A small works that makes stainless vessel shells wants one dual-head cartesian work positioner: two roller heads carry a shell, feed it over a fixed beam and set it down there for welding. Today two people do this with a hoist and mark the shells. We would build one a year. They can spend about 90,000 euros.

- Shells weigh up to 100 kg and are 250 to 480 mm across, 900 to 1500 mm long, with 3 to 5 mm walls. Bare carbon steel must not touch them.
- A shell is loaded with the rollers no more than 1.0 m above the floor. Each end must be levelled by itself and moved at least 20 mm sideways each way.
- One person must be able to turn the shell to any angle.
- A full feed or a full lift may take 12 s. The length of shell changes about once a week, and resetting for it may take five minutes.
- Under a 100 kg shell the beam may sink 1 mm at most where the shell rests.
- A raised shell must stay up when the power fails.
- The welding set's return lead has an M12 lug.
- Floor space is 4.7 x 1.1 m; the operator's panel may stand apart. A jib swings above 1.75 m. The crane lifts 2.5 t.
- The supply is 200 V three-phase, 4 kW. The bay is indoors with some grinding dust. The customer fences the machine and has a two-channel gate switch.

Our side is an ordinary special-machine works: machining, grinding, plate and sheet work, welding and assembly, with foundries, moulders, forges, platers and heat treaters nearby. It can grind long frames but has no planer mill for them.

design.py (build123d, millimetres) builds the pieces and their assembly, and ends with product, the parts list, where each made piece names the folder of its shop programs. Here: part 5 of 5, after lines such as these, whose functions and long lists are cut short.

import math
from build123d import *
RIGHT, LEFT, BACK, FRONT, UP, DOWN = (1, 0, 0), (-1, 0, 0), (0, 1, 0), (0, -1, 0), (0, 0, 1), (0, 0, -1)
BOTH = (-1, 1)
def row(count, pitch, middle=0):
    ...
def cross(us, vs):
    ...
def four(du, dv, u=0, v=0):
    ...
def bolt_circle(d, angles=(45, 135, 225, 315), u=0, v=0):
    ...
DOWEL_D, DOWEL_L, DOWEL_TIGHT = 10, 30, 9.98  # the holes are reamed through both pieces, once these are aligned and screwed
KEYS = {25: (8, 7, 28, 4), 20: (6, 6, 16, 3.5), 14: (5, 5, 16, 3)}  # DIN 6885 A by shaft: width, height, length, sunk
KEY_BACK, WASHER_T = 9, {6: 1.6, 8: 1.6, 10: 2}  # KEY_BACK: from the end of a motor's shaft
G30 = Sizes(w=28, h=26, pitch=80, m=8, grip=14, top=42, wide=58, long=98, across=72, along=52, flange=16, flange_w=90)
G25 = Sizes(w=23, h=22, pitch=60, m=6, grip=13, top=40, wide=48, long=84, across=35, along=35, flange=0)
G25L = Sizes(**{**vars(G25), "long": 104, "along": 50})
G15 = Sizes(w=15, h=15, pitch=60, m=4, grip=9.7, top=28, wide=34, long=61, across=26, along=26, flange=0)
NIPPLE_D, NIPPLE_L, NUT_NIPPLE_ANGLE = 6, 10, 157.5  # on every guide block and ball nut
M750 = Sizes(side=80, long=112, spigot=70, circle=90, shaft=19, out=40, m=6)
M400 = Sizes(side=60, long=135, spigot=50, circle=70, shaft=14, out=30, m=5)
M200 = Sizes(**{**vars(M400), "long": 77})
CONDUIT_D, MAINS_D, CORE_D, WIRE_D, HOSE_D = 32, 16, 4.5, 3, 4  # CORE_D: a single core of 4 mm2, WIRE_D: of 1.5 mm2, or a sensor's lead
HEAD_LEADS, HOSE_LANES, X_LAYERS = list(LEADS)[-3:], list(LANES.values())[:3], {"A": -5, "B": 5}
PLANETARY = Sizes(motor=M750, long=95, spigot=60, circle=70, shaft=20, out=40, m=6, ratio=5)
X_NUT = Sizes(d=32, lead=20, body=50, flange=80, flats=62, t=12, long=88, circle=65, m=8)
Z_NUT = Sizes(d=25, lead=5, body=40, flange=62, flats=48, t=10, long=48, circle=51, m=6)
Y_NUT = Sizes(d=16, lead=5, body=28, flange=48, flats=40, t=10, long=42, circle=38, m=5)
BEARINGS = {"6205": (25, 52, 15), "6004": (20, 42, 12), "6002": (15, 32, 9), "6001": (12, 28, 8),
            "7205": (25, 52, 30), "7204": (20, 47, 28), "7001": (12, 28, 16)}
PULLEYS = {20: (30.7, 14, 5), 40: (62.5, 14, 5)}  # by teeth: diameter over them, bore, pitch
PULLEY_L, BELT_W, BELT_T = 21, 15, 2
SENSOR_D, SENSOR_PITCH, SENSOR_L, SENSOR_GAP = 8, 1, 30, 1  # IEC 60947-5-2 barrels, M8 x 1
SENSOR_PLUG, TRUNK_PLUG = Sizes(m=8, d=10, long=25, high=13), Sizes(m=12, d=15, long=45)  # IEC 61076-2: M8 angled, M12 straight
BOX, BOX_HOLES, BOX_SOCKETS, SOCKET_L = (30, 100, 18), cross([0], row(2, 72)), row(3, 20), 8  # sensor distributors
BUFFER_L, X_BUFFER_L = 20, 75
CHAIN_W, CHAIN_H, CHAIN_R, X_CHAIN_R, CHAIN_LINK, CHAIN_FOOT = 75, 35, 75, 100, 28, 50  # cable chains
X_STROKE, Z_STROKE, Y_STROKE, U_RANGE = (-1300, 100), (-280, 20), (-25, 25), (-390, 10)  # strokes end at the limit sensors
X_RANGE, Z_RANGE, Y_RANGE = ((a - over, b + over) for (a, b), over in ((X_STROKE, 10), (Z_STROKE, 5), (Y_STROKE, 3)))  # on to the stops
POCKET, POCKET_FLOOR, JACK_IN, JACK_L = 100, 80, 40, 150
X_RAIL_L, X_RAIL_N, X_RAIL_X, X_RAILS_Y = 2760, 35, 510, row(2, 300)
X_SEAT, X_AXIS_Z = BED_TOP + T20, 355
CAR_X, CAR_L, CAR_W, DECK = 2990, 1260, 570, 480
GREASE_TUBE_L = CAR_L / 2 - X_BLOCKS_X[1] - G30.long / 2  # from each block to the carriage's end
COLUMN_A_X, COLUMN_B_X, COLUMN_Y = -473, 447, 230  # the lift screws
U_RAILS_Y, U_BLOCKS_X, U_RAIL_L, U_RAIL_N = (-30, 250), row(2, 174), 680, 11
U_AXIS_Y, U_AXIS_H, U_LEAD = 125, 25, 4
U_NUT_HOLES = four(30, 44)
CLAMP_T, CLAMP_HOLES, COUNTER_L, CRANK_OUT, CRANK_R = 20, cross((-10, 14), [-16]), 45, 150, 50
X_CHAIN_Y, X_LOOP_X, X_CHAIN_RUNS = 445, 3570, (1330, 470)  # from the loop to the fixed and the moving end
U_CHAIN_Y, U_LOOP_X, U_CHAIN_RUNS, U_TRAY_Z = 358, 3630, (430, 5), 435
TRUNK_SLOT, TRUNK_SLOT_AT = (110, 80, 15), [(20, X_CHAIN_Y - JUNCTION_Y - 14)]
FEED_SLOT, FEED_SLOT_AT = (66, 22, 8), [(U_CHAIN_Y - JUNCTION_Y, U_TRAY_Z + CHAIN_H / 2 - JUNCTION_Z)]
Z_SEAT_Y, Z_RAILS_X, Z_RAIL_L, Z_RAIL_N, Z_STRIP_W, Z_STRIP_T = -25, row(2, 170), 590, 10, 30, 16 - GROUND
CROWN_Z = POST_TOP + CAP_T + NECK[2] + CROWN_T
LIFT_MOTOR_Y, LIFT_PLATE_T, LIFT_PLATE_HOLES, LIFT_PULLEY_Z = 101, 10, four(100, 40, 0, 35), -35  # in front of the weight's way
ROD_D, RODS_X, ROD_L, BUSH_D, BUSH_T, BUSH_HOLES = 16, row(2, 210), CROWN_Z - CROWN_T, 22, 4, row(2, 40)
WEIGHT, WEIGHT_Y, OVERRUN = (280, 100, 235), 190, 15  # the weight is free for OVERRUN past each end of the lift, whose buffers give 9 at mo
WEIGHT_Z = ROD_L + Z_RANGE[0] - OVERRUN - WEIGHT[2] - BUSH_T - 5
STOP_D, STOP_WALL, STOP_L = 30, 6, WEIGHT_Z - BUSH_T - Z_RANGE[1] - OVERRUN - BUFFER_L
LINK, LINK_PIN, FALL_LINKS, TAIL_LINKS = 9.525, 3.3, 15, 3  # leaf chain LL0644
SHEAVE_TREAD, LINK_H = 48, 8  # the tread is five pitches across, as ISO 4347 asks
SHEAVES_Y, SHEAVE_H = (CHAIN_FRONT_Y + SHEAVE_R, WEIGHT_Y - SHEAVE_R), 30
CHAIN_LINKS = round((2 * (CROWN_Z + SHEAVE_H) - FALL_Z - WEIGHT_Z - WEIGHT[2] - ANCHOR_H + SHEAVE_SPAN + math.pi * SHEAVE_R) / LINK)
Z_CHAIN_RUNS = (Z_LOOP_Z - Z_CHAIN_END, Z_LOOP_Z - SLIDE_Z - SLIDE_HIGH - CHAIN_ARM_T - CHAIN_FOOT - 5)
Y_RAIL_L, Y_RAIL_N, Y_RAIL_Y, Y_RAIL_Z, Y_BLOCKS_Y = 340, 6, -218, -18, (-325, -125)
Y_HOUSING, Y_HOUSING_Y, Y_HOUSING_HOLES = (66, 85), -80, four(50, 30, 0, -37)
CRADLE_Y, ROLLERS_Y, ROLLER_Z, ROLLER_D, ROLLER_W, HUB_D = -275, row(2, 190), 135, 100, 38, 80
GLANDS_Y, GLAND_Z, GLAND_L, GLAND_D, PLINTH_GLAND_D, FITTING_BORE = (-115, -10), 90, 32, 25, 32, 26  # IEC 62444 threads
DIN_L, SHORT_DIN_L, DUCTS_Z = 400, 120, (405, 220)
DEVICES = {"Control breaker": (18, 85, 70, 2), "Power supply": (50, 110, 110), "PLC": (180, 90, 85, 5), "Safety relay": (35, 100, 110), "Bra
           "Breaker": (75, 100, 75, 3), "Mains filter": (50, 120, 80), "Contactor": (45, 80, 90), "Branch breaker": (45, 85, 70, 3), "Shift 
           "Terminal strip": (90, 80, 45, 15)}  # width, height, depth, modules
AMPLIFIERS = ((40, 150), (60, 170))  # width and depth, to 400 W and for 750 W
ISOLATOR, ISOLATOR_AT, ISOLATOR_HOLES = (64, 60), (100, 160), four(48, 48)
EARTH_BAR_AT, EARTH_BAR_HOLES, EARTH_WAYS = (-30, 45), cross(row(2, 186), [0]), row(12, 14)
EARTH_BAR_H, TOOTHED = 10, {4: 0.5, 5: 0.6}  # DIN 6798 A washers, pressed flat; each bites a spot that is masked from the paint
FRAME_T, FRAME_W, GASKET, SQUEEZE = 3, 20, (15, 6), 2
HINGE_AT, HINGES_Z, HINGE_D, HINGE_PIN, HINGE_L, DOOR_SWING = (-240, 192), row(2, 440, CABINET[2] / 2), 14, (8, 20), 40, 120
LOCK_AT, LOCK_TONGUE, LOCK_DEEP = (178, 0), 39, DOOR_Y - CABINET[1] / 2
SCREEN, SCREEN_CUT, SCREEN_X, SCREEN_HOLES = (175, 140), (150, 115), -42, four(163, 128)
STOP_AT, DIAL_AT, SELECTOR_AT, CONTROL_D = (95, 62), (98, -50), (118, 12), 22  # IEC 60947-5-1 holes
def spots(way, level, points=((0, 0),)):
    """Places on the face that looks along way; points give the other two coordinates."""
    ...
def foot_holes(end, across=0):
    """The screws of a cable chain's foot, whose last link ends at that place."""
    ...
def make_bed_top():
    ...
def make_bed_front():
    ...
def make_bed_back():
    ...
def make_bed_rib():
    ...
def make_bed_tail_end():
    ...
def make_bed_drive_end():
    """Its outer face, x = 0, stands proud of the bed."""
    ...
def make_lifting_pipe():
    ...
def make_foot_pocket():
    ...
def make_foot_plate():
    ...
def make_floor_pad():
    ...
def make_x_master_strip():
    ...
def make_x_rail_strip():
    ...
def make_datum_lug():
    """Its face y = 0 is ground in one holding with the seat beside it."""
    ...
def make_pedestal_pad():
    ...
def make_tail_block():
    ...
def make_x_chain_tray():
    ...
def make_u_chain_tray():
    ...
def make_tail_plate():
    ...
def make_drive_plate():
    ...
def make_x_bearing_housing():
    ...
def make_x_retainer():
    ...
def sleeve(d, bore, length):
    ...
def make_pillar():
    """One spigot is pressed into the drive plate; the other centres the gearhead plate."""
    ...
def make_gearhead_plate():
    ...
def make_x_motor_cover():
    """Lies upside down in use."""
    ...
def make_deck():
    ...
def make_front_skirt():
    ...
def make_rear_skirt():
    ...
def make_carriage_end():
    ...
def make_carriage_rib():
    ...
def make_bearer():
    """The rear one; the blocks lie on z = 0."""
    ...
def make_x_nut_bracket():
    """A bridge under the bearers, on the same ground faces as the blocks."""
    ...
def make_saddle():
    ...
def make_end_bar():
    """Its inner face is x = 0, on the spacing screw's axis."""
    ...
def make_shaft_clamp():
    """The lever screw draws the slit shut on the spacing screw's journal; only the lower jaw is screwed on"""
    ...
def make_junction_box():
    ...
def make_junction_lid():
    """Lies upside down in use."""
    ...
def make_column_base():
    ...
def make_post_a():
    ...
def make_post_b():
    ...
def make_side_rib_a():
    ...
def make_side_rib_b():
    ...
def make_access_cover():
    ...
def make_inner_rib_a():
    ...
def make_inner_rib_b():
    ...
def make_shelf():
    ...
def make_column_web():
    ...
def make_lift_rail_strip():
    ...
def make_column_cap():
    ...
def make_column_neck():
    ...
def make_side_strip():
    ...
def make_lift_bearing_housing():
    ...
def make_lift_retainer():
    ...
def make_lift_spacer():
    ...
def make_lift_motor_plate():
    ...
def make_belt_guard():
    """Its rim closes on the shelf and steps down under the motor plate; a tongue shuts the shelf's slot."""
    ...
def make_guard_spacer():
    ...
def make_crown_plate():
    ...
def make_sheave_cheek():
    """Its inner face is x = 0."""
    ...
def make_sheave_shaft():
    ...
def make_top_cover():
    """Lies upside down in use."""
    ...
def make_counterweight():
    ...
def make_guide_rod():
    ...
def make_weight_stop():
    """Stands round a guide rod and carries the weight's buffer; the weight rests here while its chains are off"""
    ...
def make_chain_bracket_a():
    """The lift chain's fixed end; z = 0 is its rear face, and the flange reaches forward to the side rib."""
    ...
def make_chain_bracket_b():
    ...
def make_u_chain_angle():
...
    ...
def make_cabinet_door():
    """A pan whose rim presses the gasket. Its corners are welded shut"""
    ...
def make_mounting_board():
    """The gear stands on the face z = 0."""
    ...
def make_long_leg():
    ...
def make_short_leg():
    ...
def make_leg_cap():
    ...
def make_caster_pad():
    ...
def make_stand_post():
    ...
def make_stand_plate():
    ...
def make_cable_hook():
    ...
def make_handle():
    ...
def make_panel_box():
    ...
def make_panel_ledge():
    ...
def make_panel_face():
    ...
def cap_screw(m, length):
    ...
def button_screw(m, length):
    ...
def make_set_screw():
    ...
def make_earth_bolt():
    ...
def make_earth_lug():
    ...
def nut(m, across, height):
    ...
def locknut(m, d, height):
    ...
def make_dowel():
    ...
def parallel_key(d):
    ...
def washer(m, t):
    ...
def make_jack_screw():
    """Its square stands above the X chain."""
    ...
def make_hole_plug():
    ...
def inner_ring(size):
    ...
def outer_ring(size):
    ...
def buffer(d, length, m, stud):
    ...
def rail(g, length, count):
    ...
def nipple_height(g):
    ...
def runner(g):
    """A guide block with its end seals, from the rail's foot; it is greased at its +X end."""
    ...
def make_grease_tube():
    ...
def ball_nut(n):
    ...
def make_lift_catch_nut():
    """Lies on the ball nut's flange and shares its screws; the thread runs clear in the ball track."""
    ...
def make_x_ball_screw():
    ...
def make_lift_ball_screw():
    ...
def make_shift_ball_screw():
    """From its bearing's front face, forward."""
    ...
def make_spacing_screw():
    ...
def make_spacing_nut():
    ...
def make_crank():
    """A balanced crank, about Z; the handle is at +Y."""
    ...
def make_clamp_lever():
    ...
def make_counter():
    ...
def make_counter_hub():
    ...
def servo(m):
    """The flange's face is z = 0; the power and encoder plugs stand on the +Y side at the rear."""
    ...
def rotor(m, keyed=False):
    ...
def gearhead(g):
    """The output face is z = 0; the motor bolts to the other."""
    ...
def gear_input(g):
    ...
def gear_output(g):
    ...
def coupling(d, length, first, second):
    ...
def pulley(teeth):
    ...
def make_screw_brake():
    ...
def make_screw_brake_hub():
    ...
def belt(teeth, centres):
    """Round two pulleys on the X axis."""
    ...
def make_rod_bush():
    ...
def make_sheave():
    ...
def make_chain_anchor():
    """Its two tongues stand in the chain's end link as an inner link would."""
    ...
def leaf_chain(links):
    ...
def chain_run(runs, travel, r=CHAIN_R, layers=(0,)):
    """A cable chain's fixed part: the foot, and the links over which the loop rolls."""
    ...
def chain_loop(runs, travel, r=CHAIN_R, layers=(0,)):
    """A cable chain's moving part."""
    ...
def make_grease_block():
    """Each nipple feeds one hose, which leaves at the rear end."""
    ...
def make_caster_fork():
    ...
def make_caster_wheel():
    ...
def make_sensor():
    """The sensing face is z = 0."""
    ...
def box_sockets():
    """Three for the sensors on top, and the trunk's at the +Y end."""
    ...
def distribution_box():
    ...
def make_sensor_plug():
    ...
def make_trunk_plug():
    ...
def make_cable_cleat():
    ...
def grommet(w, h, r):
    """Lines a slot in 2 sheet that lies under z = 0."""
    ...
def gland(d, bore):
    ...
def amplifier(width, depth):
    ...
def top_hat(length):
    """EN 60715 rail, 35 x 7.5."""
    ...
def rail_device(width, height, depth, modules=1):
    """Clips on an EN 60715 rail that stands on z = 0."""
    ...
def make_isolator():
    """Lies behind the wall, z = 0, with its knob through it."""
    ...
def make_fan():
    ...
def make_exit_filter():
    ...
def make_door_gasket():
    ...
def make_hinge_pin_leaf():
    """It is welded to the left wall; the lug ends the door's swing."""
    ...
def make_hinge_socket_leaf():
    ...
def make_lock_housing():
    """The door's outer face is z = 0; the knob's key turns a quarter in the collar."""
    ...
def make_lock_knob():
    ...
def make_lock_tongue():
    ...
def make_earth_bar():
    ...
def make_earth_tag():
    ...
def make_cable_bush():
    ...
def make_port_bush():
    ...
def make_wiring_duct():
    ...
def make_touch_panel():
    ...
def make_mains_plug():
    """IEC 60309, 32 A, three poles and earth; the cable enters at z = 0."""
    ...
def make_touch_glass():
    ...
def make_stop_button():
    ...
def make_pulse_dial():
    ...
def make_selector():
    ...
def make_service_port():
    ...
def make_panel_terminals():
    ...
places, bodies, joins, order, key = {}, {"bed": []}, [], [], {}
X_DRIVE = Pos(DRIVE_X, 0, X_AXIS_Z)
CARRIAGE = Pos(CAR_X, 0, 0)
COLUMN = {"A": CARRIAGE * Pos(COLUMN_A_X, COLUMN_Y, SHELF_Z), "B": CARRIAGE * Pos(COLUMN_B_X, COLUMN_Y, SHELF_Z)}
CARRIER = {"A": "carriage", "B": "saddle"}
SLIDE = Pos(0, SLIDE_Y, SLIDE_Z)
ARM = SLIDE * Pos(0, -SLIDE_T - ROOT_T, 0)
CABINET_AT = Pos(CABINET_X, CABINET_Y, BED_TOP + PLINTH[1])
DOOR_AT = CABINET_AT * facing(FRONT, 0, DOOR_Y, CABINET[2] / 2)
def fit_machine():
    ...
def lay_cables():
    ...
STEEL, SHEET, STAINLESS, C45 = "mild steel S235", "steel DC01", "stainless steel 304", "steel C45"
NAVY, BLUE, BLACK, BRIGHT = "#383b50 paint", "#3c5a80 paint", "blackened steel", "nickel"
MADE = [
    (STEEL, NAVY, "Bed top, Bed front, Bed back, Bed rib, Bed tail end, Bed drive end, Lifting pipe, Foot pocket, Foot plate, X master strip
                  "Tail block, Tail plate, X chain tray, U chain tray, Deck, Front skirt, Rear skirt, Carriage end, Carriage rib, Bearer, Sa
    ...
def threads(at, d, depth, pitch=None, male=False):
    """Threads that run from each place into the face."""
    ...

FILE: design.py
def parts_list():
    pieces = {name: {"folder": name.lower().replace(" ", "_"), "material": material, "finish": finish} for material, finish, names in MADE for name in names.split(", ")}
    pieces["Foot plate"]["threads"] = threads(spots(UP, 0), 24, 25)

    def buy(name, sold_as, grams=None, finish="steel", holes=None, material=None):
        given = {"bought": sold_as, "finish": finish, "grams": grams, "threads": holes, "material": material}
        pieces[name] = {word: value for word, value in given.items() if value}

    for name in places:
        for head, standard in (("Cap screw ", "ISO4762 "), ("Button screw ", "ISO7380 ")):
            if name.startswith(head):
                buy(name, name.replace(head, standard), finish="zinc steel")
    for size, (d, outside, width) in BEARINGS.items():
        for ring in ("Inner", "Outer"):
            buy(f"{ring} ring {size}", f"BEARING {size}" if size < "7" else f"sealed angular contact bearing pair {size} DF, {d} x {outside} x {width}")
    buy("Set screw", "ISO4026 M5x6", finish=BLACK)
    buy("Dowel", f"ISO2338 {DOWEL_D}x{DOWEL_L}")
    buy("Earth bolt", "ISO4017 M12x20", finish="stainless steel")
    buy("Earth lug", "tinned copper ring terminal M12", 45)
    buy("Jack nut", "ISO4032 M24", finish=BLACK)
    buy("Jack screw", f"levelling screw M24 x {JACK_L} with dog point and square", 470, BLACK, threads(spots(UP, JACK_L - 20), 24, JACK_L - 34, male=True))
    for d, (width, height, length, _) in KEYS.items():
        buy(f"Key {d}", f"parallel key DIN 6885 A {width} x {height} x {length}")
    for m in (4, 5, 8):
        buy(f"Nut M{m}", f"ISO4032 M{m}", finish="zinc steel")
    for m in WASHER_T:
        buy(f"Washer M{m}", f"ISO7089 M{m}", finish="zinc steel")
    for m in TOOTHED:
        buy(f"Lock washer M{m}", f"toothed lock washer DIN 6798 A M{m}", finish="zinc steel")
    for m, height in ((4, 3.5), (6, 5)):
        buy(f"Weld nut M{m}", f"hexagon weld nut DIN 929 M{m}", holes=threads(spots(UP, height), m, height), material=STEEL)
    buy("Hole plug", "ribbed push-in hole plug 55", 12, "#383b50 plastic", material="TPE")
    buy("X buffer", "urethane stop buffer 32 x 75 on a steel stud M12", 110, "black plastic", threads(spots(UP, 0), 12, 16, male=True))
    buy("Lift buffer", "urethane stop buffer 20 x 20 on a steel stud M6", 14, "black plastic", threads(spots(UP, 0), 6, 10, male=True))
    buy("Weight buffer", f"urethane ring buffer {STOP_D} x {BUFFER_L} for a {ROD_D} rod", finish="black plastic", material="TPU")
    for name, g, size, length, per_metre, grams in (("X", G30, "30 flanged", X_RAIL_L, 4.5, 1090), ("Spacing", G25, "25", U_RAIL_L, 3.2, 510),
                                                    ("Lift", G25L, "25 long", Z_RAIL_L, 3.2, 690), ("Shift", G15, "15", Y_RAIL_L, 1.45, 180)):
        buy(f"{name} rail", f"linear guide rail size {size[:2]} x {length}, hardened and ground", per_metre * length)
        port, top = spots(RIGHT, g.long / 2, [(0, nipple_height(g))]), spots(UP, g.top, four(g.along, g.across))
        buy(f"{name} block", f"linear guide ball carriage size {size}, sealed, with grease port", grams, holes=threads(port, NIPPLE_D, 8) if g.flange else threads(top, g.m, 1.5 * g.m))
    buy("Grease tube", f"grease nipple M6 on an extension tube {GREASE_TUBE_L:.0f} long", 45, "zinc steel", threads(spots(UP, 0), NIPPLE_D, 6, male=True))
    for name, n, grams, nut_grams, end, m, pitch, long in (("X", X_NUT, 17500, 1000, 52, 25, 1.5, 14), ("Lift", Z_NUT, 2700, 370, -18, 20, 1, 11), ("Shift", Y_NUT, 215, 190, -13, 12, 1, 10)):
        sold_as = f"ball screw {n.d} x {n.lead} with flanged nut{', bronze catch nut with 0.5 play' if n is Z_NUT else ''} and finished ends"
        buy(f"{name} ball screw", sold_as, grams, holes=threads(spots(UP, end), m, long + 6, pitch, male=True))
        buy(f"{name} ball nut", sold_as, nut_grams)
        buy(f"{name} locknut", f"self-locking bearing locknut M{m} x {pitch}", finish=BLACK, holes=threads(spots(UP, long), m, long, pitch))
    buy("Lift catch nut", pieces["Lift ball screw"]["bought"], 340, "bronze")
    lead_screw = "lead screw Tr20 x 4 with bronze block nut and finished ends"
    buy("Spacing screw", lead_screw, 1700)
    buy("Spacing nut", lead_screw, 700, "bronze", threads(spots(UP, G25.top - U_AXIS_H, U_NUT_HOLES), 6, 12))
    buy("Crank", f"balanced crank handle, radius {CRANK_R}, keyed bore 14", 350, "chrome", threads(spots(RIGHT, 17), 5, 10))
    buy("Clamp lever", "adjustable clamp lever M6 x 40", 45, "chrome", threads(spots(UP, 0), 6, 40, male=True))
    counter, brake = "mechanical position counter, bore 14, 4 mm a turn", "spring-applied holding brake 24 V 15 W 4 N m, keyed bore 20"
    buy("Counter", counter, 100, "black plastic")
    buy("Counter hub", counter, 90, holes=threads(spots(RIGHT, 13.5, [(0, COUNTER_L + 6)]), 5, 6.5))
    buy("Screw brake", brake, 700, BLACK)
    buy("Screw brake hub", brake, 110)
    for name, sold_as, grams, rotor_grams in (("X", "AC servo motor 200 V 750 W 2.4 N m 3000 rpm with absolute encoder", 2200, 580),
                                              ("Lift", "AC servo motor 200 V 400 W 1.27 N m 3000 rpm with 24 V 2.5 N m brake and absolute encoder", 1450, 370),
                                              ("Shift", "AC servo motor 200 V 200 W 0.64 N m 3000 rpm with absolute encoder", 720, 200)):
        buy(f"{name} motor", sold_as, grams, "black paint")
        buy(f"{name} rotor", sold_as, rotor_grams)
    g = PLANETARY
    gearbox = f"planetary gearbox {g.ratio}:1, {g.motor.side} square, with clamp hub"
    buy("X gearhead", gearbox, 2100, "aluminium", threads(spots(UP, 0, bolt_circle(g.circle)) + spots(DOWN, -g.long, bolt_circle(g.motor.circle)), g.m, 2.5 * g.m))
    buy("X gear input", gearbox, 260)
    buy("X gear output", gearbox, 230)
    buy("X coupling", "clamp hub disc coupling 56 x 64, bores 20 and 20", 380, "aluminium")
    buy("Shift coupling", "clamp hub disc coupling 30 x 32, bores 10 and 14", 50, "aluminium")
    for teeth, (d, bore, pitch) in PULLEYS.items():
        buy(f"Pulley {teeth}", f"timing pulley {pitch}GT {teeth} teeth, {BELT_W} wide, keyed bore {bore}", None, "aluminium",
            threads(spots(RIGHT, d / 2, [(0, PULLEY_L / 2)]), 5, (d - bore) / 2), "aluminium 7075-T6")
    buy("Lift belt", "timing belt 355-5GT-15", 22, "black rubber", material="rubber")
    buy("Rod bush", "flanged oil-free bush 16 x 22 x 30", 70, "bronze", material="phosphor bronze")
    buy("Sheave", f"flanged leaf chain sheave {SHEAVE_TREAD}, hardened, bore 16", 320, BLACK, threads(spots(RIGHT, 14.5, [(0, 16)]), 5, 6.5))
    buy("Chain anchor", "anchor bolt M8 for leaf chain LL0644", 26, "zinc steel", threads(spots(UP, 11), 8, 25, male=True))
    for name in ("Leaf chain", "Leaf chain tail"):
        buy(name, f"leaf chain LL0644, pitch {LINK}, {CHAIN_LINKS} links")
    for name, runs, r in (("X", X_CHAIN_RUNS, X_CHAIN_R), ("U", U_CHAIN_RUNS, CHAIN_R), ("Lift", Z_CHAIN_RUNS, CHAIN_R)):
        sold_as = f"cable drag chain {CHAIN_H} x {CHAIN_W} R{r}, {sum(runs) + math.pi * r:.0f} long, with steel feet and cable clamps"
        for part, s, run in zip(("run", "loop"), BOTH, runs):
            buy(f"{name} chain {part}", sold_as, None, "#2a2630 plastic", threads(spots((0, 0, s), s * (r + CHAIN_H / 2), foot_holes(-run)), 5, 8), "PA6-GF30")
    buy("Grease block", "three-way grease manifold with nipples", 150, "chrome")
    buy("Caster fork", "swivel castor 50 with brake and stem M8 x 15", 130, "zinc steel", threads(spots(UP, 15), 8, 15, male=True))
    buy("Caster wheel", "swivel castor 50 with brake and stem M8 x 15", 45, "#b8b4b8 plastic")

    barrel = threads(spots(UP, 0), SENSOR_D, SENSOR_L, SENSOR_PITCH, male=True)
    buy("Sensor", "inductive proximity sensor M8 x 1, 24 V 10 mA, 2 mm range", 10, "nickel", barrel)
    buy("Part sensor", "diffuse photoelectric sensor M8 x 1, 24 V 15 mA, 100 mm range", 10, "nickel", barrel)
    buy("Sensor nut", "ISO4035 M8x1", finish="nickel")
    sockets = [hole for where, plug in zip(box_sockets(), (SENSOR_PLUG, TRUNK_PLUG)) for hole in threads(where, plug.m, SOCKET_L, 1)]
    for name in ("Column box", "Slide box"):
        buy(name, "sealed sensor distribution box 24 V 4 A, three M8 sockets and one M12", 70, "black plastic", sockets)
    for name, plug, grams in (("Sensor plug", SENSOR_PLUG, 6), ("Trunk plug", TRUNK_PLUG, 15)):
        buy(name, f"keyed field-wired plug M{plug.m} 24 V 4 A with coupling screw and cord grip", grams, "black plastic", threads(spots(UP, 0), plug.m, SOCKET_L - 2, 1, male=True))
    buy("Cable cleat", "split cable clamp for three 6 mm cables", finish="black plastic", material="PA6")
    for name, slot in (("Trunk grommet", TRUNK_SLOT), ("Feed grommet", FEED_SLOT)):
        buy(name, f"oblong grommet {slot[0]} x {slot[1]} for 2 sheet", finish="black rubber", material="rubber")
    buy("Gland", "metal cable gland M25 x 1.5", 80, "chrome", threads(spots(UP, 0), GLAND_D, 12, 1.5, male=True))
    buy("Gland nut", "gland locknut M25 x 1.5", 12, "chrome", threads(spots(UP, 5), GLAND_D, 5, 1.5))
    for name, sold_as in (("Plinth gland", "metal cable gland M32 x 1.5"), ("Conduit fitting", f"sealed fitting M32 x 1.5 for flexible conduit {CONDUIT_D}")):
        buy(name, sold_as, 120, "chrome", threads(spots(UP, 0), PLINTH_GLAND_D, 12, 1.5, male=True))
    buy("Plinth gland nut", "gland locknut M32 x 1.5", 18, "chrome", threads(spots(UP, 5), PLINTH_GLAND_D, 5, 1.5))
    buy("X amplifier", "servo amplifier 200 V 750 W, 5.8 A rated, 17 A peak", 1400, "#dcdcd4 plastic")
    buy("Amplifier", "servo amplifier 200 V to 400 W, 2.8 A rated, 9 A peak", 900, "#dcdcd4 plastic")
    buy("Cabinet rail", "top hat rail EN 60715 35 x 7.5 x 400", 130, "zinc steel")
    buy("Short rail", "top hat rail EN 60715 35 x 7.5 x 120", 40, "zinc steel")
    buy("Wiring duct", "slotted wiring duct 40 x 50 x 400", 120, "grey plastic", material="PVC")
    for name, sold_as, grams in (("Power supply", "power supply 200 V to 24 V 5 A", 600), ("PLC", "PLC 24 V with 8-axis positioning unit, 32 inputs, 16 outputs", 950),
                                 ("Safety relay", "two-channel safety relay 24 V with manual reset", 200), ("Brake relay", "relay 24 V 6 A with socket", 60),
                                 ("Breaker", "three-pole earth-leakage circuit breaker 200 V 20 A", 500), ("Mains filter", "three-phase mains filter 250 V 20 A", 550),
                                 ("Contactor", "three-pole contactor 20 A, 24 V coil", 380), ("Terminal strip", "three-level terminal blocks 45 ways 24 V 10 A with earth", 260),
                                 ("Branch breaker", "three-pole circuit breaker 200 V 10 A", 300), ("Shift breaker", "three-pole circuit breaker 200 V 5 A", 300),
                                 ("Control breaker", "two-pole circuit breaker 200 V 3 A", 120)):
        buy(name, sold_as + ", rail clip", grams, "grey plastic")
    buy("Isolator", "lockable three-pole main switch 200 V 32 A with earth terminal", 230, "grey plastic", threads(spots(UP, 0, ISOLATOR_HOLES), 4, 10))
    buy("Fan", "filter fan IP54 150 square with mat, 24 V 5 W, 60 m3/h", 550, "grey plastic")
    buy("Exit filter", "exit filter IP54 150 square with mat", 160, "grey plastic")
    buy("Door gasket", f"self-adhesive EPDM foam gasket {GASKET[0]} x {GASKET[1]}", finish="black rubber", material="foam")
    for leaf in ("pin", "socket"):
        buy(f"Hinge {leaf} leaf", f"{leaf} leaf of a weld-on lift-off hinge {2 * HINGE_L} with stop", finish=BLUE, material=STEEL)
    lock = "quarter-turn cabinet lock with wing knob"
    buy("Lock housing", lock, 60, "chrome", threads(spots(DOWN, 0), CONTROL_D, LOCK_DEEP, 1, male=True))
    buy("Lock knob", lock, 70, "black plastic", threads(spots(UP, LOCK_DEEP + 3), 5, 12))
    buy("Lock tongue", f"cam {LOCK_TONGUE} long for a quarter-turn lock", 18, "zinc steel")
    buy("Earth bar", f"earth terminal bar, {len(EARTH_WAYS)} ways", finish="brass", material="brass C360")
    buy("Earth tag", "earth ring terminal M5 for 4 mm2", material="copper")
    buy("Cable bush", "split cord grip grommet 36 for two cables", finish="black rubber", material="rubber")
    buy("Port bush", "split cord grip grommet 80 for five cables", finish="black rubber", material="rubber")
    neck = threads(spots(UP, 0), CONTROL_D, 14, 1, male=True)
    buy("Touch panel", "touch screen 6.5 inch 24 V 8 W", 700, "#4a463c plastic", threads(spots(DOWN, 0, SCREEN_HOLES), 4, 6))
    buy("Touch glass", "touch screen 6.5 inch 24 V 8 W", 30, "#6a605a plastic")
    buy("Mains plug", "mains plug IEC 60309 200 V 32 A, three poles and earth", 250, "grey plastic")
    buy("Stop button", "emergency stop switch 22 mm, two NC contacts 24 V 3 A", 60, "#a0202c plastic", neck)
    buy("Pulse dial", "hand pulse generator 24 V, 100 pulses a turn", 220, "chrome", neck)
    buy("Selector", "axis selector switch 22 mm 24 V", 45, "chrome", neck)
    buy("Control nut", "panel ring nut M22 x 1", 8, "zinc steel", threads(spots(UP, 5), CONTROL_D, 5, 1))
    buy("Service port", "flanged service socket", 25, "black plastic", threads(spots(UP, 0, cross(row(2, 60), [0])), 4, 11))
    buy("Panel terminals", "terminal block 20 ways 24 V", 110, "grey plastic", threads(spots(UP, 0, four(72, 36)), 4, 11))
    return pieces


# ================================================================ motion
def point(frame, x=0, y=0, z=0):
    return [round(v, 3) for v in (frame * Pos(x, y, z)).position]


def motion():
    joints, couples, stops, drives, tools = [], [], [], [], []

    def joint(name, on, moves, where, axis, travel=None, **more):
        joints.append({"name": name, "type": "slide" if travel else "hinge", "on": on, "moves": moves, "at": where, "axis": axis, **({"range": travel} if travel else {}), **more})

    def couple(follows, drive, between, **how):
        couples.append({"follows": follows, "drive": drive, "between": between, **how})

    def ends(name, travel, *pairs):
        stops.extend({"joint": name, "at": end, "between": list(between)} for end, between in zip(travel, pairs))

    def drive(name, by, rated, speed, brake=False):
        drives.append({"joint": name, "by": by, "rated": rated, "peak": 3 * rated, "speed": speed, "brake": brake})

    joint("x", "bed", "carriage", point(CARRIAGE, 0, 0, X_AXIS_Z), RIGHT, X_RANGE)
    for name in ("x screw", "x rotor"):
        joint(name, "bed", name, point(X_DRIVE), RIGHT)
    couple("x screw", "x", key["x"].screw, ratio=-360 / X_NUT.lead, unit=True)
    couple("x rotor", "x screw", key["x"].gear, ratio=PLANETARY.ratio, unit=True)
    ends("x", X_RANGE, ("Carriage end-1", "X buffer-1"), ("Carriage end-2", "X buffer-2"))
    drive("x", key["x"].motor, 3200, 150)  # 2.4 N m x 5 on a lead of 20, at 85%
    spacing_axis = point(CARRIAGE, COLUMN_B_X, U_AXIS_Y, DECK + U_AXIS_H)
    joint("spacing", "carriage", "saddle", spacing_axis, RIGHT, U_RANGE)
    joint("crank", "carriage", "crank", spacing_axis, RIGHT, holds_by=key["clamp"])  # the screw also locks itself
    couple("crank", "spacing", ["Spacing screw-1", "Spacing nut-1"], ratio=-360 / U_LEAD, unit=True)
    ends("spacing", U_RANGE, ("Saddle-1", "End bar-1"), ("Saddle-1", "End bar-2"))
    for c in "AB":
        k, column, arm, carrier = key[c], COLUMN[c], COLUMN[c] * ARM, CARRIER[c]
        lift, shift, roll, slide, head = (f"{word} {c}" for word in ("lift", "shift", "roll", "slide", "head"))
        joint(lift, carrier, slide, point(column * SLIDE), UP, Z_RANGE)
        joint(f"lift screw {c}", carrier, f"lift screw {c}", point(column), UP)
        joint(f"lift rotor {c}", carrier, f"lift rotor {c}", point(column, 0, LIFT_MOTOR_Y), UP)
        couple(f"lift screw {c}", lift, k.lift_screw, ratio=-360 / Z_NUT.lead, unit=True)
        couple(f"lift rotor {c}", f"lift screw {c}", [k.small, k.big], belt=k.lift_belt)
        ends(lift, Z_RANGE, (k.plate, k.low[0]), (k.bracket, k.high[0]))
        drive(lift, k.lift_motor, 2750, 30, brake=True)  # 1.27 N m x 2 on a lead of 5, at 87%
        joint(f"weight {c}", carrier, f"weight {c}", point(column, 0, WEIGHT_Y, WEIGHT_Z), DOWN, Z_RANGE)
        couples.append({"follows": f"weight {c}", "drive": lift, "ratio": 1, "cable": True})  # by two leaf chains
        for y, end in zip(SHEAVES_Y, ("front", "rear")):
            joint(f"{end} sheaves {c}", carrier, f"{end} sheaves {c}", point(column, 0, y, CROWN_Z + SHEAVE_H), LEFT)  # idlers
        joint(shift, slide, head, point(arm, 0, CRADLE_Y), BACK, Y_RANGE)
        joint(f"shift screw {c}", slide, f"shift screw {c}", point(arm, 0, Y_HOUSING_Y), BACK)
        couple(f"shift screw {c}", shift, k.shift_screw, ratio=-360 / Y_NUT.lead, unit=True)
        ends(shift, Y_RANGE, (k.ears, k.cheek), (k.ears, k.cheek))
        drive(shift, k.shift_motor, 720, 10)  # 0.64 N m on a lead of 5, at 90%
        for name, end, y in zip((roll, f"idle roller {c}"), ("front", "rear"), ROLLERS_Y):  # both run free: the shell is turned on them by hand
            joint(name, head, f"{end} roller {c}", point(arm, 0, CRADLE_Y + y, ROLLER_Z), RIGHT)
        tools.append({"on": k.cradle, "at": point(arm, 0, CRADLE_Y, ROLLER_Z + ROLLER_D / 2), "payload_kg": 100})
    joint("door", "bed", "door", point(CABINET_AT, *HINGE_AT, HINGES_Z[0]), UP, range=(0, DOOR_SWING), after={"door lock": 90})
    ends("door", (0, DOOR_SWING), key["door"] + key["gasket"], (key["sockets"][0], key["pins"][0]))
    joint("door lock", "door", "door lock", point(DOOR_AT, *LOCK_AT), FRONT, range=(0, 90))
    ends("door lock", (0, 90), key["lock"], key["lock"])
    return {"joints": joints, "couples": couples, "stops": stops, "drives": drives, "tools": tools}


def both(**axes):
    return {f"{axis} {c}": value for axis, value in axes.items() for c in "AB"}


def each(name, piece):
    return [piece.moved(place) for place in places[name]]


if __name__ == "__main__":
    fit_machine()
    assembly = Compound(children=[
        *each("Bed top", make_bed_top()),  # Bed top
        *each("Bed front", make_bed_front()),  # Bed front
        *each("Bed rib", make_bed_rib()),  # Bed rib
        *each("Lifting pipe", make_lifting_pipe()),  # Lifting pipe
        *each("Bed back", make_bed_back()),  # Bed back
        *each("Foot pocket", make_foot_pocket()),  # Foot pocket
        *each("Foot plate", make_foot_plate()),  # Foot plate
        *each("Bed tail end", make_bed_tail_end()),  # Bed tail end
        *each("Bed drive end", make_bed_drive_end()),  # Bed drive end
        *each("X master strip", make_x_master_strip()),  # X master strip
        *each("X rail strip", make_x_rail_strip()),  # X rail strip
        *each("Datum lug", make_datum_lug()),  # Datum lug
        *each("Pedestal pad", make_pedestal_pad()),  # Pedestal pad
        *each("Tail block", make_tail_block()),  # Tail block
        *each("Jack screw", make_jack_screw()),  # Jack screw
        *each("Floor pad", make_floor_pad()),  # Floor pad
        *each("Jack nut", nut(24, 36, 21.5)),  # Jack nut
        *each("Hole plug", make_hole_plug()),  # Hole plug
        *each("Port bush", make_port_bush()),  # Port bush
        *each("Earth tag", make_earth_tag()),  # Earth tag
        *each("Lock washer M5", washer(5, TOOTHED[5])),  # Lock washer M5
        *each("X rail", rail(G30, X_RAIL_L, X_RAIL_N)),  # X rail
        *each("Sensor", make_sensor()),  # Sensor
        *each("Sensor nut", nut(8, 13, 4)),  # Sensor nut
        *each("Tail plate", make_tail_plate()),  # Tail plate
        *each("Washer M10", washer(10, WASHER_T[10])),  # Washer M10
        *each("X retainer", make_x_retainer()),  # X retainer
        *each("X buffer", buffer(32, X_BUFFER_L, 12, 16)),  # X buffer
        *each("X chain tray", make_x_chain_tray()),  # X chain tray
        *each("Deck", make_deck()),  # Deck
        *each("Carriage rib", make_carriage_rib()),  # Carriage rib
        *each("Carriage end", make_carriage_end()),  # Carriage end
        *each("Bearer", make_bearer()),  # Bearer
        *each("Front skirt", make_front_skirt()),  # Front skirt
        *each("Rear skirt", make_rear_skirt()),  # Rear skirt
        *each("X block", runner(G30)),  # X block
        *each("Grease tube", make_grease_tube()),  # Grease tube
        *each("X nut bracket", make_x_nut_bracket()),  # X nut bracket
        *each("X ball screw", make_x_ball_screw()),  # X ball screw
        *each("X ball nut", ball_nut(X_NUT)),  # X ball nut
        *each("Drive plate", make_drive_plate()),  # Drive plate
        *each("Dowel", make_dowel()),  # Dowel
        *each("Cable bush", make_cable_bush()),  # Cable bush
        *each("X bearing housing", make_x_bearing_housing()),  # X bearing housing
        *each("X locknut", locknut(25, 38, 14)),  # X locknut
        *each("X coupling", coupling(56, 64, 20, PLANETARY.shaft)),  # X coupling
        *each("Pillar", make_pillar()),  # Pillar
        *each("Gearhead plate", make_gearhead_plate()),  # Gearhead plate
        *each("X gearhead", gearhead(PLANETARY)),  # X gearhead
        *each("X gear input", gear_input(PLANETARY)),  # X gear input
        *each("X gear output", gear_output(PLANETARY)),  # X gear output
        *each("X motor", servo(M750)),  # X motor
        *each("X rotor", rotor(M750)),  # X rotor
        *each("X motor cover", make_x_motor_cover()),  # X motor cover
        *each("Spacing rail", rail(G25, U_RAIL_L, U_RAIL_N)),  # Spacing rail
        *each("Spacing block", runner(G25)),  # Spacing block
        *each("Spacing screw", make_spacing_screw()),  # Spacing screw
        *each("Spacing nut", make_spacing_nut()),  # Spacing nut
        *each("End bar", make_end_bar()),  # End bar
        *each("Saddle", make_saddle()),  # Saddle
        *each("Washer M6", washer(6, WASHER_T[6])),  # Washer M6
        *each("Shaft clamp", make_shaft_clamp()),  # Shaft clamp
        *each("Counter", make_counter()),  # Counter
        *each("Counter hub", make_counter_hub()),  # Counter hub
        *each("Set screw", make_set_screw()),  # Set screw
        *each("Clamp lever", make_clamp_lever()),  # Clamp lever
        *each("Key 14", parallel_key(14)),  # Key 14
        *each("Crank", make_crank()),  # Crank
        *each("Column base", make_column_base()),  # Column base
        *each("Post A", make_post_a()),  # Post A
        *each("Inner rib A", make_inner_rib_a()),  # Inner rib A
        *each("Shelf", make_shelf()),  # Shelf
        *each("Column web", make_column_web()),  # Column web
        *each("Lift rail strip", make_lift_rail_strip()),  # Lift rail strip
        *each("Side rib A", make_side_rib_a()),  # Side rib A
        *each("Column cap", make_column_cap()),  # Column cap
        *each("Column neck", make_column_neck()),  # Column neck
        *each("Lift rail", rail(G25, Z_RAIL_L, Z_RAIL_N)),  # Lift rail
        *each("Lift block", runner(G25L)),  # Lift block
        *each("Lift buffer", buffer(20, BUFFER_L, 6, 10)),  # Lift buffer
        *each("Lift ball screw", make_lift_ball_screw()),  # Lift ball screw
        *each("Lift ball nut", ball_nut(Z_NUT)),  # Lift ball nut
        *each("Lift catch nut", make_lift_catch_nut()),  # Lift catch nut
        *each("Lift nut bracket", make_lift_nut_bracket()),  # Lift nut bracket
        *each("Chain anchor", make_chain_anchor()),  # Chain anchor
        *each("Nut M8", nut(8, 13, 6.8)),  # Nut M8
        *each("Key 20", parallel_key(20)),  # Key 20
        *each("Screw brake", make_screw_brake()),  # Screw brake
        *each("Screw brake hub", make_screw_brake_hub()),  # Screw brake hub
        *each("Lift retainer", make_lift_retainer()),  # Lift retainer
        *each("Lift bearing housing", make_lift_bearing_housing()),  # Lift bearing housing
        *each("Lift spacer", make_lift_spacer()),  # Lift spacer
        *each("Lift locknut", locknut(20, 32, 11)),  # Lift locknut
        *each("Pulley 40", pulley(40)),  # Pulley 40
        *each("Column box", distribution_box()),  # Column box
        *each("Sensor plug", make_sensor_plug()),  # Sensor plug
        *each("Trunk plug", make_trunk_plug()),  # Trunk plug
        *each("Lift motor", servo(M400)),  # Lift motor
        *each("Lift rotor", rotor(M400, keyed=True)),  # Lift rotor
        *each("Pulley 20", pulley(20)),  # Pulley 20
        *each("Lift motor plate", make_lift_motor_plate()),  # Lift motor plate
        *each("Lift belt", belt((40, 20), LIFT_MOTOR_Y)),  # Lift belt
        *each("Guard spacer", make_guard_spacer()),  # Guard spacer
        *each("Belt guard", make_belt_guard()),  # Belt guard
        *each("Counterweight", make_counterweight()),  # Counterweight
        *each("Rod bush", make_rod_bush()),  # Rod bush
        *each("Guide rod", make_guide_rod()),  # Guide rod
        *each("Weight buffer", sleeve(STOP_D, ROD_D - 0.5, BUFFER_L)),  # Weight buffer
        *each("Weight stop", make_weight_stop()),  # Weight stop
        *each("Crown plate", make_crown_plate()),  # Crown plate
        *each("Small retainer", make_small_retainer()),  # Small retainer
        *each("Sheave cheek", make_sheave_cheek()),  # Sheave cheek
        *each("Sheave shaft", make_sheave_shaft()),  # Sheave shaft
        *each("Sheave", make_sheave()),  # Sheave
        *each("Leaf chain", leaf_chain(FALL_LINKS)),  # Leaf chain
        *each("Leaf chain tail", leaf_chain(TAIL_LINKS)),  # Leaf chain tail
        *each("Top cover", make_top_cover()),  # Top cover
        *each("Access cover", make_access_cover()),  # Access cover
        *each("Side strip", make_side_strip()),  # Side strip
        *each("Grease block", make_grease_block()),  # Grease block
        *each("Slide plate", make_slide_plate()),  # Slide plate
        *each("Cable cleat", make_cable_cleat()),  # Cable cleat
        *each("Slide box", distribution_box()),  # Slide box
        *each("Root plate", make_root_plate()),  # Root plate
        *each("Arm floor", make_arm_floor()),  # Arm floor
        *each("Arm left cheek", make_arm_left_cheek()),  # Arm left cheek
        *each("Arm right cheek", make_arm_right_cheek()),  # Arm right cheek
        *each("Arm nose", make_arm_nose()),  # Arm nose
        *each("Arm bridge", make_arm_bridge()),  # Arm bridge
        *each("Arm rib", make_arm_rib()),  # Arm rib
        *each("Shift housing", make_shift_housing()),  # Shift housing
        *each("Shift ball screw", make_shift_ball_screw()),  # Shift ball screw
        *each("Shift ball nut", ball_nut(Y_NUT)),  # Shift ball nut
        *each("Shift nut bracket", make_shift_nut_bracket()),  # Shift nut bracket
        *each("Shift locknut", locknut(12, 22, 10)),  # Shift locknut
        *each("Shift coupling", coupling(30, 32, 10, M200.shaft)),  # Shift coupling
        *each("Shift motor", servo(M200)),  # Shift motor
        *each("Shift rotor", rotor(M200)),  # Shift rotor
        *each("Nose cover", make_nose_cover()),  # Nose cover
        *each("Shift rail", rail(G15, Y_RAIL_L, Y_RAIL_N)),  # Shift rail
        *each("Shift block", runner(G15)),  # Shift block
        *each("Head left side", make_head_left_side()),  # Head left side
        *each("Head side", make_head_side()),  # Head side
        *each("Head top", make_head_top()),  # Head top
        *each("Roller bed", make_roller_bed()),  # Roller bed
        *each("Key 25", parallel_key(25)),  # Key 25
        *each("Roller hub", make_roller_hub()),  # Roller hub
        *each("Tyre", make_tyre()),  # Tyre
        *each("Roller cheek", make_roller_cheek()),  # Roller cheek
        *each("Bearing cap", make_bearing_cap()),  # Bearing cap
        *each("Sensor block", make_sensor_block()),  # Sensor block
        *each("Idle shaft", make_idle_shaft()),  # Idle shaft
        *each("Part sensor", make_sensor()),  # Part sensor
        *each("Washer M8", washer(8, WASHER_T[8])),  # Washer M8
        *each("Chain arm", make_chain_arm()),  # Chain arm
        *each("Chain guide", make_chain_guide()),  # Chain guide
        *each("Chain bracket A", make_chain_bracket_a()),  # Chain bracket A
        *each("Lift chain run", chain_run(Z_CHAIN_RUNS, Z_RANGE)),  # Lift chain run
        *each("Lift chain loop", chain_loop(Z_CHAIN_RUNS, Z_RANGE)),  # Lift chain loop
        *each("Post B", make_post_b()),  # Post B
        *each("Inner rib B", make_inner_rib_b()),  # Inner rib B
        *each("Side rib B", make_side_rib_b()),  # Side rib B
        *each("Chain bracket B", make_chain_bracket_b()),  # Chain bracket B
        *each("U chain angle", make_u_chain_angle()),  # U chain angle
        *each("U chain tray", make_u_chain_tray()),  # U chain tray
        *each("Junction box", make_junction_box()),  # Junction box
        *each("Weld nut M4", nut(4, 9, 3.5)),  # Weld nut M4
        *each("Nut M5", nut(5, 8, 4.7)),  # Nut M5
        *each("Trunk grommet", grommet(*TRUNK_SLOT)),  # Trunk grommet
        *each("Feed grommet", grommet(*FEED_SLOT)),  # Feed grommet
        *each("Terminal strip", rail_device(*DEVICES["Terminal strip"])),  # Terminal strip
        *each("X chain run", chain_run(X_CHAIN_RUNS, X_RANGE, X_CHAIN_R, X_LAYERS.values())),  # X chain run
        *each("X chain loop", chain_loop(X_CHAIN_RUNS, X_RANGE, X_CHAIN_R, X_LAYERS.values())),  # X chain loop
        *each("U chain run", chain_run(U_CHAIN_RUNS, U_RANGE)),  # U chain run
        *each("U chain loop", chain_loop(U_CHAIN_RUNS, U_RANGE)),  # U chain loop
        *each("Junction lid", make_junction_lid()),  # Junction lid
        *each("Pedestal base", make_pedestal_base()),  # Pedestal base
        *each("Pedestal tube", make_pedestal_tube()),  # Pedestal tube
        *each("Pedestal gusset", make_pedestal_gusset()),  # Pedestal gusset
        *each("Pedestal top", make_pedestal_top()),  # Pedestal top
        *each("Pedestal knee", make_pedestal_knee()),  # Pedestal knee
        *each("Beam foot", make_beam_foot()),  # Beam foot
        *each("Beam", make_beam()),  # Beam
        *each("Beam gusset", make_beam_gusset()),  # Beam gusset
        *each("Beam tip cap", make_beam_tip_cap()),  # Beam tip cap
        *each("Beam tail cap", make_beam_tail_cap()),  # Beam tail cap
        *each("Beam block", make_beam_block()),  # Beam block
        *each("Earth lug", make_earth_lug()),  # Earth lug

        *each("Earth bolt", make_earth_bolt()),  # Earth bolt
        *each("Plinth side", make_plinth_side()),  # Plinth side
        *each("Plinth panel", make_plinth_panel()),  # Plinth panel
        *each("Weld nut M6", nut(6, 11, 5)),  # Weld nut M6
        *each("Conduit fitting", gland(PLINTH_GLAND_D, FITTING_BORE)),  # Conduit fitting
        *each("Plinth gland", gland(PLINTH_GLAND_D, MAINS_D + 0.4)),  # Plinth gland
        *each("Plinth gland nut", nut(PLINTH_GLAND_D, 37, 5)),  # Plinth gland nut
        *each("Gland", gland(GLAND_D, MAINS_D + 0.4)),  # Gland
        *each("Gland nut", nut(GLAND_D, 30, 5)),  # Gland nut
        *each("Cabinet shell", make_cabinet_shell()),  # Cabinet shell
        *each("Mounting board", make_mounting_board()),  # Mounting board
        *each("Cabinet floor", make_cabinet_floor()),  # Cabinet floor
        *each("Cabinet roof", make_cabinet_roof()),  # Cabinet roof
        *each("Door frame", make_door_frame()),  # Door frame
        *each("Hinge pin leaf", make_hinge_pin_leaf()),  # Hinge pin leaf
        *each("X amplifier", amplifier(*AMPLIFIERS[1])),  # X amplifier
        *each("Amplifier", amplifier(*AMPLIFIERS[0])),  # Amplifier
        *each("Cabinet rail", top_hat(DIN_L)),  # Cabinet rail
        *each("Short rail", top_hat(SHORT_DIN_L)),  # Short rail
        *each("Control breaker", rail_device(*DEVICES["Control breaker"])),  # Control breaker
        *each("Power supply", rail_device(*DEVICES["Power supply"])),  # Power supply
        *each("PLC", rail_device(*DEVICES["PLC"])),  # PLC
        *each("Safety relay", rail_device(*DEVICES["Safety relay"])),  # Safety relay
        *each("Brake relay", rail_device(*DEVICES["Brake relay"])),  # Brake relay
        *each("Breaker", rail_device(*DEVICES["Breaker"])),  # Breaker
        *each("Mains filter", rail_device(*DEVICES["Mains filter"])),  # Mains filter
        *each("Contactor", rail_device(*DEVICES["Contactor"])),  # Contactor
        *each("Branch breaker", rail_device(*DEVICES["Branch breaker"])),  # Branch breaker
        *each("Shift breaker", rail_device(*DEVICES["Shift breaker"])),  # Shift breaker
        *each("Wiring duct", make_wiring_duct()),  # Wiring duct
        *each("Earth bar", make_earth_bar()),  # Earth bar
        *each("Lock washer M4", washer(4, TOOTHED[4])),  # Lock washer M4
        *each("Isolator", make_isolator()),  # Isolator
        *each("Cabinet door", make_cabinet_door()),  # Cabinet door
        *each("Fan", make_fan()),  # Fan
        *each("Door gasket", make_door_gasket()),  # Door gasket
        *each("Hinge socket leaf", make_hinge_socket_leaf()),  # Hinge socket leaf
        *each("Exit filter", make_exit_filter()),  # Exit filter
        *each("Lock housing", make_lock_housing()),  # Lock housing
        *each("Lock knob", make_lock_knob()),  # Lock knob
        *each("Lock tongue", make_lock_tongue()),  # Lock tongue
        *each("Nut M4", nut(4, 7, 3.2)),  # Nut M4
        *each("Long leg", make_long_leg()),  # Long leg
        *each("Short leg", make_short_leg()),  # Short leg
        *each("Leg cap", make_leg_cap()),  # Leg cap
        *each("Caster pad", make_caster_pad()),  # Caster pad
        *each("Stand post", make_stand_post()),  # Stand post
        *each("Stand plate", make_stand_plate()),  # Stand plate
        *each("Cable hook", make_cable_hook()),  # Cable hook
        *each("Caster fork", make_caster_fork()),  # Caster fork
        *each("Caster wheel", make_caster_wheel()),  # Caster wheel
        *each("Panel box", make_panel_box()),  # Panel box
        *each("Panel ledge", make_panel_ledge()),  # Panel ledge
        *each("Handle", make_handle()),  # Handle
        *each("Service port", make_service_port()),  # Service port
        *each("Panel terminals", make_panel_terminals()),  # Panel terminals
        *each("Panel face", make_panel_face()),  # Panel face
        *each("Touch panel", make_touch_panel()),  # Touch panel
        *each("Touch glass", make_touch_glass()),  # Touch glass
        *each("Stop button", make_stop_button()),  # Stop button
        *each("Control nut", nut(CONTROL_D, 27, 5)),  # Control nut
        *each("Pulse dial", make_pulse_dial()),  # Pulse dial
        *each("Selector", make_selector()),  # Selector
        *each("Mains plug", make_mains_plug()),  # Mains plug
        *each("Outer ring 6205", outer_ring("6205")),  # Outer ring 6205
        *each("Inner ring 6205", inner_ring("6205")),  # Inner ring 6205
        *each("Outer ring 7205", outer_ring("7205")),  # Outer ring 7205
        *each("Inner ring 7205", inner_ring("7205")),  # Inner ring 7205
        *each("Outer ring 6002", outer_ring("6002")),  # Outer ring 6002
        *each("Inner ring 6002", inner_ring("6002")),  # Inner ring 6002
        *each("Outer ring 7204", outer_ring("7204")),  # Outer ring 7204
        *each("Inner ring 7204", inner_ring("7204")),  # Inner ring 7204
        *each("Outer ring 6001", outer_ring("6001")),  # Outer ring 6001
        *each("Inner ring 6001", inner_ring("6001")),  # Inner ring 6001
        *each("Outer ring 7001", outer_ring("7001")),  # Outer ring 7001
        *each("Inner ring 7001", inner_ring("7001")),  # Inner ring 7001
        *each("Outer ring 6004", outer_ring("6004")),  # Outer ring 6004
        *each("Inner ring 6004", inner_ring("6004")),  # Inner ring 6004
        *each("Button screw M4x6", button_screw(4, 6)),  # Button screw M4x6
        *each("Button screw M4x8", button_screw(4, 8)),  # Button screw M4x8
        *each("Button screw M4x10", button_screw(4, 10)),  # Button screw M4x10
        *each("Button screw M4x12", button_screw(4, 12)),  # Button screw M4x12
        *each("Button screw M4x20", button_screw(4, 20)),  # Button screw M4x20
        *each("Button screw M5x10", button_screw(5, 10)),  # Button screw M5x10
        *each("Cap screw M4x12", cap_screw(4, 12)),  # Cap screw M4x12
        *each("Cap screw M4x16", cap_screw(4, 16)),  # Cap screw M4x16
        *each("Cap screw M4x20", cap_screw(4, 20)),  # Cap screw M4x20
        *each("Cap screw M4x25", cap_screw(4, 25)),  # Cap screw M4x25
        *each("Cap screw M5x10", cap_screw(5, 10)),  # Cap screw M5x10
        *each("Cap screw M5x12", cap_screw(5, 12)),  # Cap screw M5x12
        *each("Cap screw M5x16", cap_screw(5, 16)),  # Cap screw M5x16
        *each("Cap screw M5x20", cap_screw(5, 20)),  # Cap screw M5x20
        *each("Cap screw M5x25", cap_screw(5, 25)),  # Cap screw M5x25
        *each("Cap screw M5x60", cap_screw(5, 60)),  # Cap screw M5x60
        *each("Cap screw M6x10", cap_screw(6, 10)),  # Cap screw M6x10
        *each("Cap screw M6x12", cap_screw(6, 12)),  # Cap screw M6x12
        *each("Cap screw M6x16", cap_screw(6, 16)),  # Cap screw M6x16
        *each("Cap screw M6x20", cap_screw(6, 20)),  # Cap screw M6x20
        *each("Cap screw M6x25", cap_screw(6, 25)),  # Cap screw M6x25
        *each("Cap screw M6x30", cap_screw(6, 30)),  # Cap screw M6x30
        *each("Cap screw M6x40", cap_screw(6, 40)),  # Cap screw M6x40
        *each("Cap screw M6x60", cap_screw(6, 60)),  # Cap screw M6x60
        *each("Cap screw M6x75", cap_screw(6, 75)),  # Cap screw M6x75
        *each("Cap screw M8x20", cap_screw(8, 20)),  # Cap screw M8x20
        *each("Cap screw M8x25", cap_screw(8, 25)),  # Cap screw M8x25
        *each("Cap screw M8x30", cap_screw(8, 30)),  # Cap screw M8x30
        *each("Cap screw M8x35", cap_screw(8, 35)),  # Cap screw M8x35
        *each("Cap screw M8x40", cap_screw(8, 40)),  # Cap screw M8x40
        *each("Cap screw M8x60", cap_screw(8, 60)),  # Cap screw M8x60
        *each("Cap screw M8x65", cap_screw(8, 65)),  # Cap screw M8x65
        *each("Cap screw M10x35", cap_screw(10, 35)),  # Cap screw M10x35
        *each("Cap screw M10x40", cap_screw(10, 40)),  # Cap screw M10x40
        *each("Cap screw M10x150", cap_screw(10, 150)),  # Cap screw M10x150
        *each("Cap screw M12x35", cap_screw(12, 35)),  # Cap screw M12x35
        *each("Cap screw M12x40", cap_screw(12, 40)),  # Cap screw M12x40
        *each("Cap screw M16x40", cap_screw(16, 40)),  # Cap screw M16x40
    ])
    product = {
        "name": "Dual-head cartesian work positioner",
        "yearly": 1,
        "pieces": parts_list(),
        "bodies": bodies,
        "joins": joins,
        **motion(),
        # Rails
        #   200 V three-phase, 20 A, in 4 mm2: mains plug, isolator, breaker, filter, two contactors in series, three branch breakers
        #   branches, in 1.5 mm2: 10 A to the X amplifier (it draws 3.8), 10 A to both lifts' (2 x 2.6), 5 A to both shifts' (2 x 1.5)
        #   earth, in 4 mm2: from the bar to isolator, filter, power supply, terminal strip and each amplifier, to studs on door, bed and junction box, and on in every power cable
        #   24 V, 5 A, of which 4.3 are used: power supply behind the control breaker; PLC, safety relay, contactors, brakes, fan, touch panel and sensors
        # Motors, each with a screened power and encoder cable that run unbroken from its amplifier; the encoders take 5 V from there
        #   X, 5.8 A, 17 A peak: X amplifier; inside the bed, 4 x 1.5 mm2 and three pairs
        #   lifts (2.8 A, 9 A peak, 4 x 0.75 mm2) and shifts (1.5 A, 5 A peak, 4 x 0.5 mm2): Amplifier-1 to 4; power in one conduit and encoders in the other,
        #     then X chain and junction box, for B the U chain, and for the shifts the lift chains
        # Lift brakes, on the motor (0.3 A) and the screw (0.6 A): Brake relay-1 and 2, two more cores of the lift's power cable; they close by spring
        # Fan, 0.2 A: two wires from the power supply; it blows filtered air into the cabinet, which leaves by the door's filter
        # Sensors, to PLC inputs by the terminal strip: three for X inside the bed; three for each lift on the column's box; two for each shift and one for the part on the slide's box
        # Stop button: two channels in the panel's cable to the safety relay, which drops both contactors and the brakes; it is reset from the touch panel
        #   Screws, slides and weights lie open: the gate switch of the user's fence goes into the same two channels at the terminal strip
        # Touch panel, pulse dial and selector: to the PLC by the same cable
        "cables": lay_cables(),
        "order": order,
        "carries": [{"on": key["A"].tyres + key["B"].tyres, "newtons": 1000}, {"on": ["Beam block-1", "Beam block-2"], "newtons": 1000}],
        # the mass is an estimate: 1900 kg for machine and stand, with counterweights and cabinet on top
        "spec": {"grams": 2050000, "volts": 200, "watts": 4000},
        "show": [
            {"move": {**both(lift=-280), "spacing": -220}, "seconds": 1.2},  # down to load, cradles set to the shell's length
            {"move": {"lift A": 0, "lift B": -40, **both(shift=25)}, "seconds": 1.2},  # bore up to the beam
            {"move": both(lift=0, shift=0), "seconds": 0.8},  # level and centre it
            {"move": {"x": -1300}, "seconds": 1.8},  # feed it over
            {"move": both(lift=-120), "seconds": 0.6},  # set it down on the blocks
            {"move": {**both(lift=0), "x": 0, "spacing": 0}, "seconds": 1.6},
        ],
    }
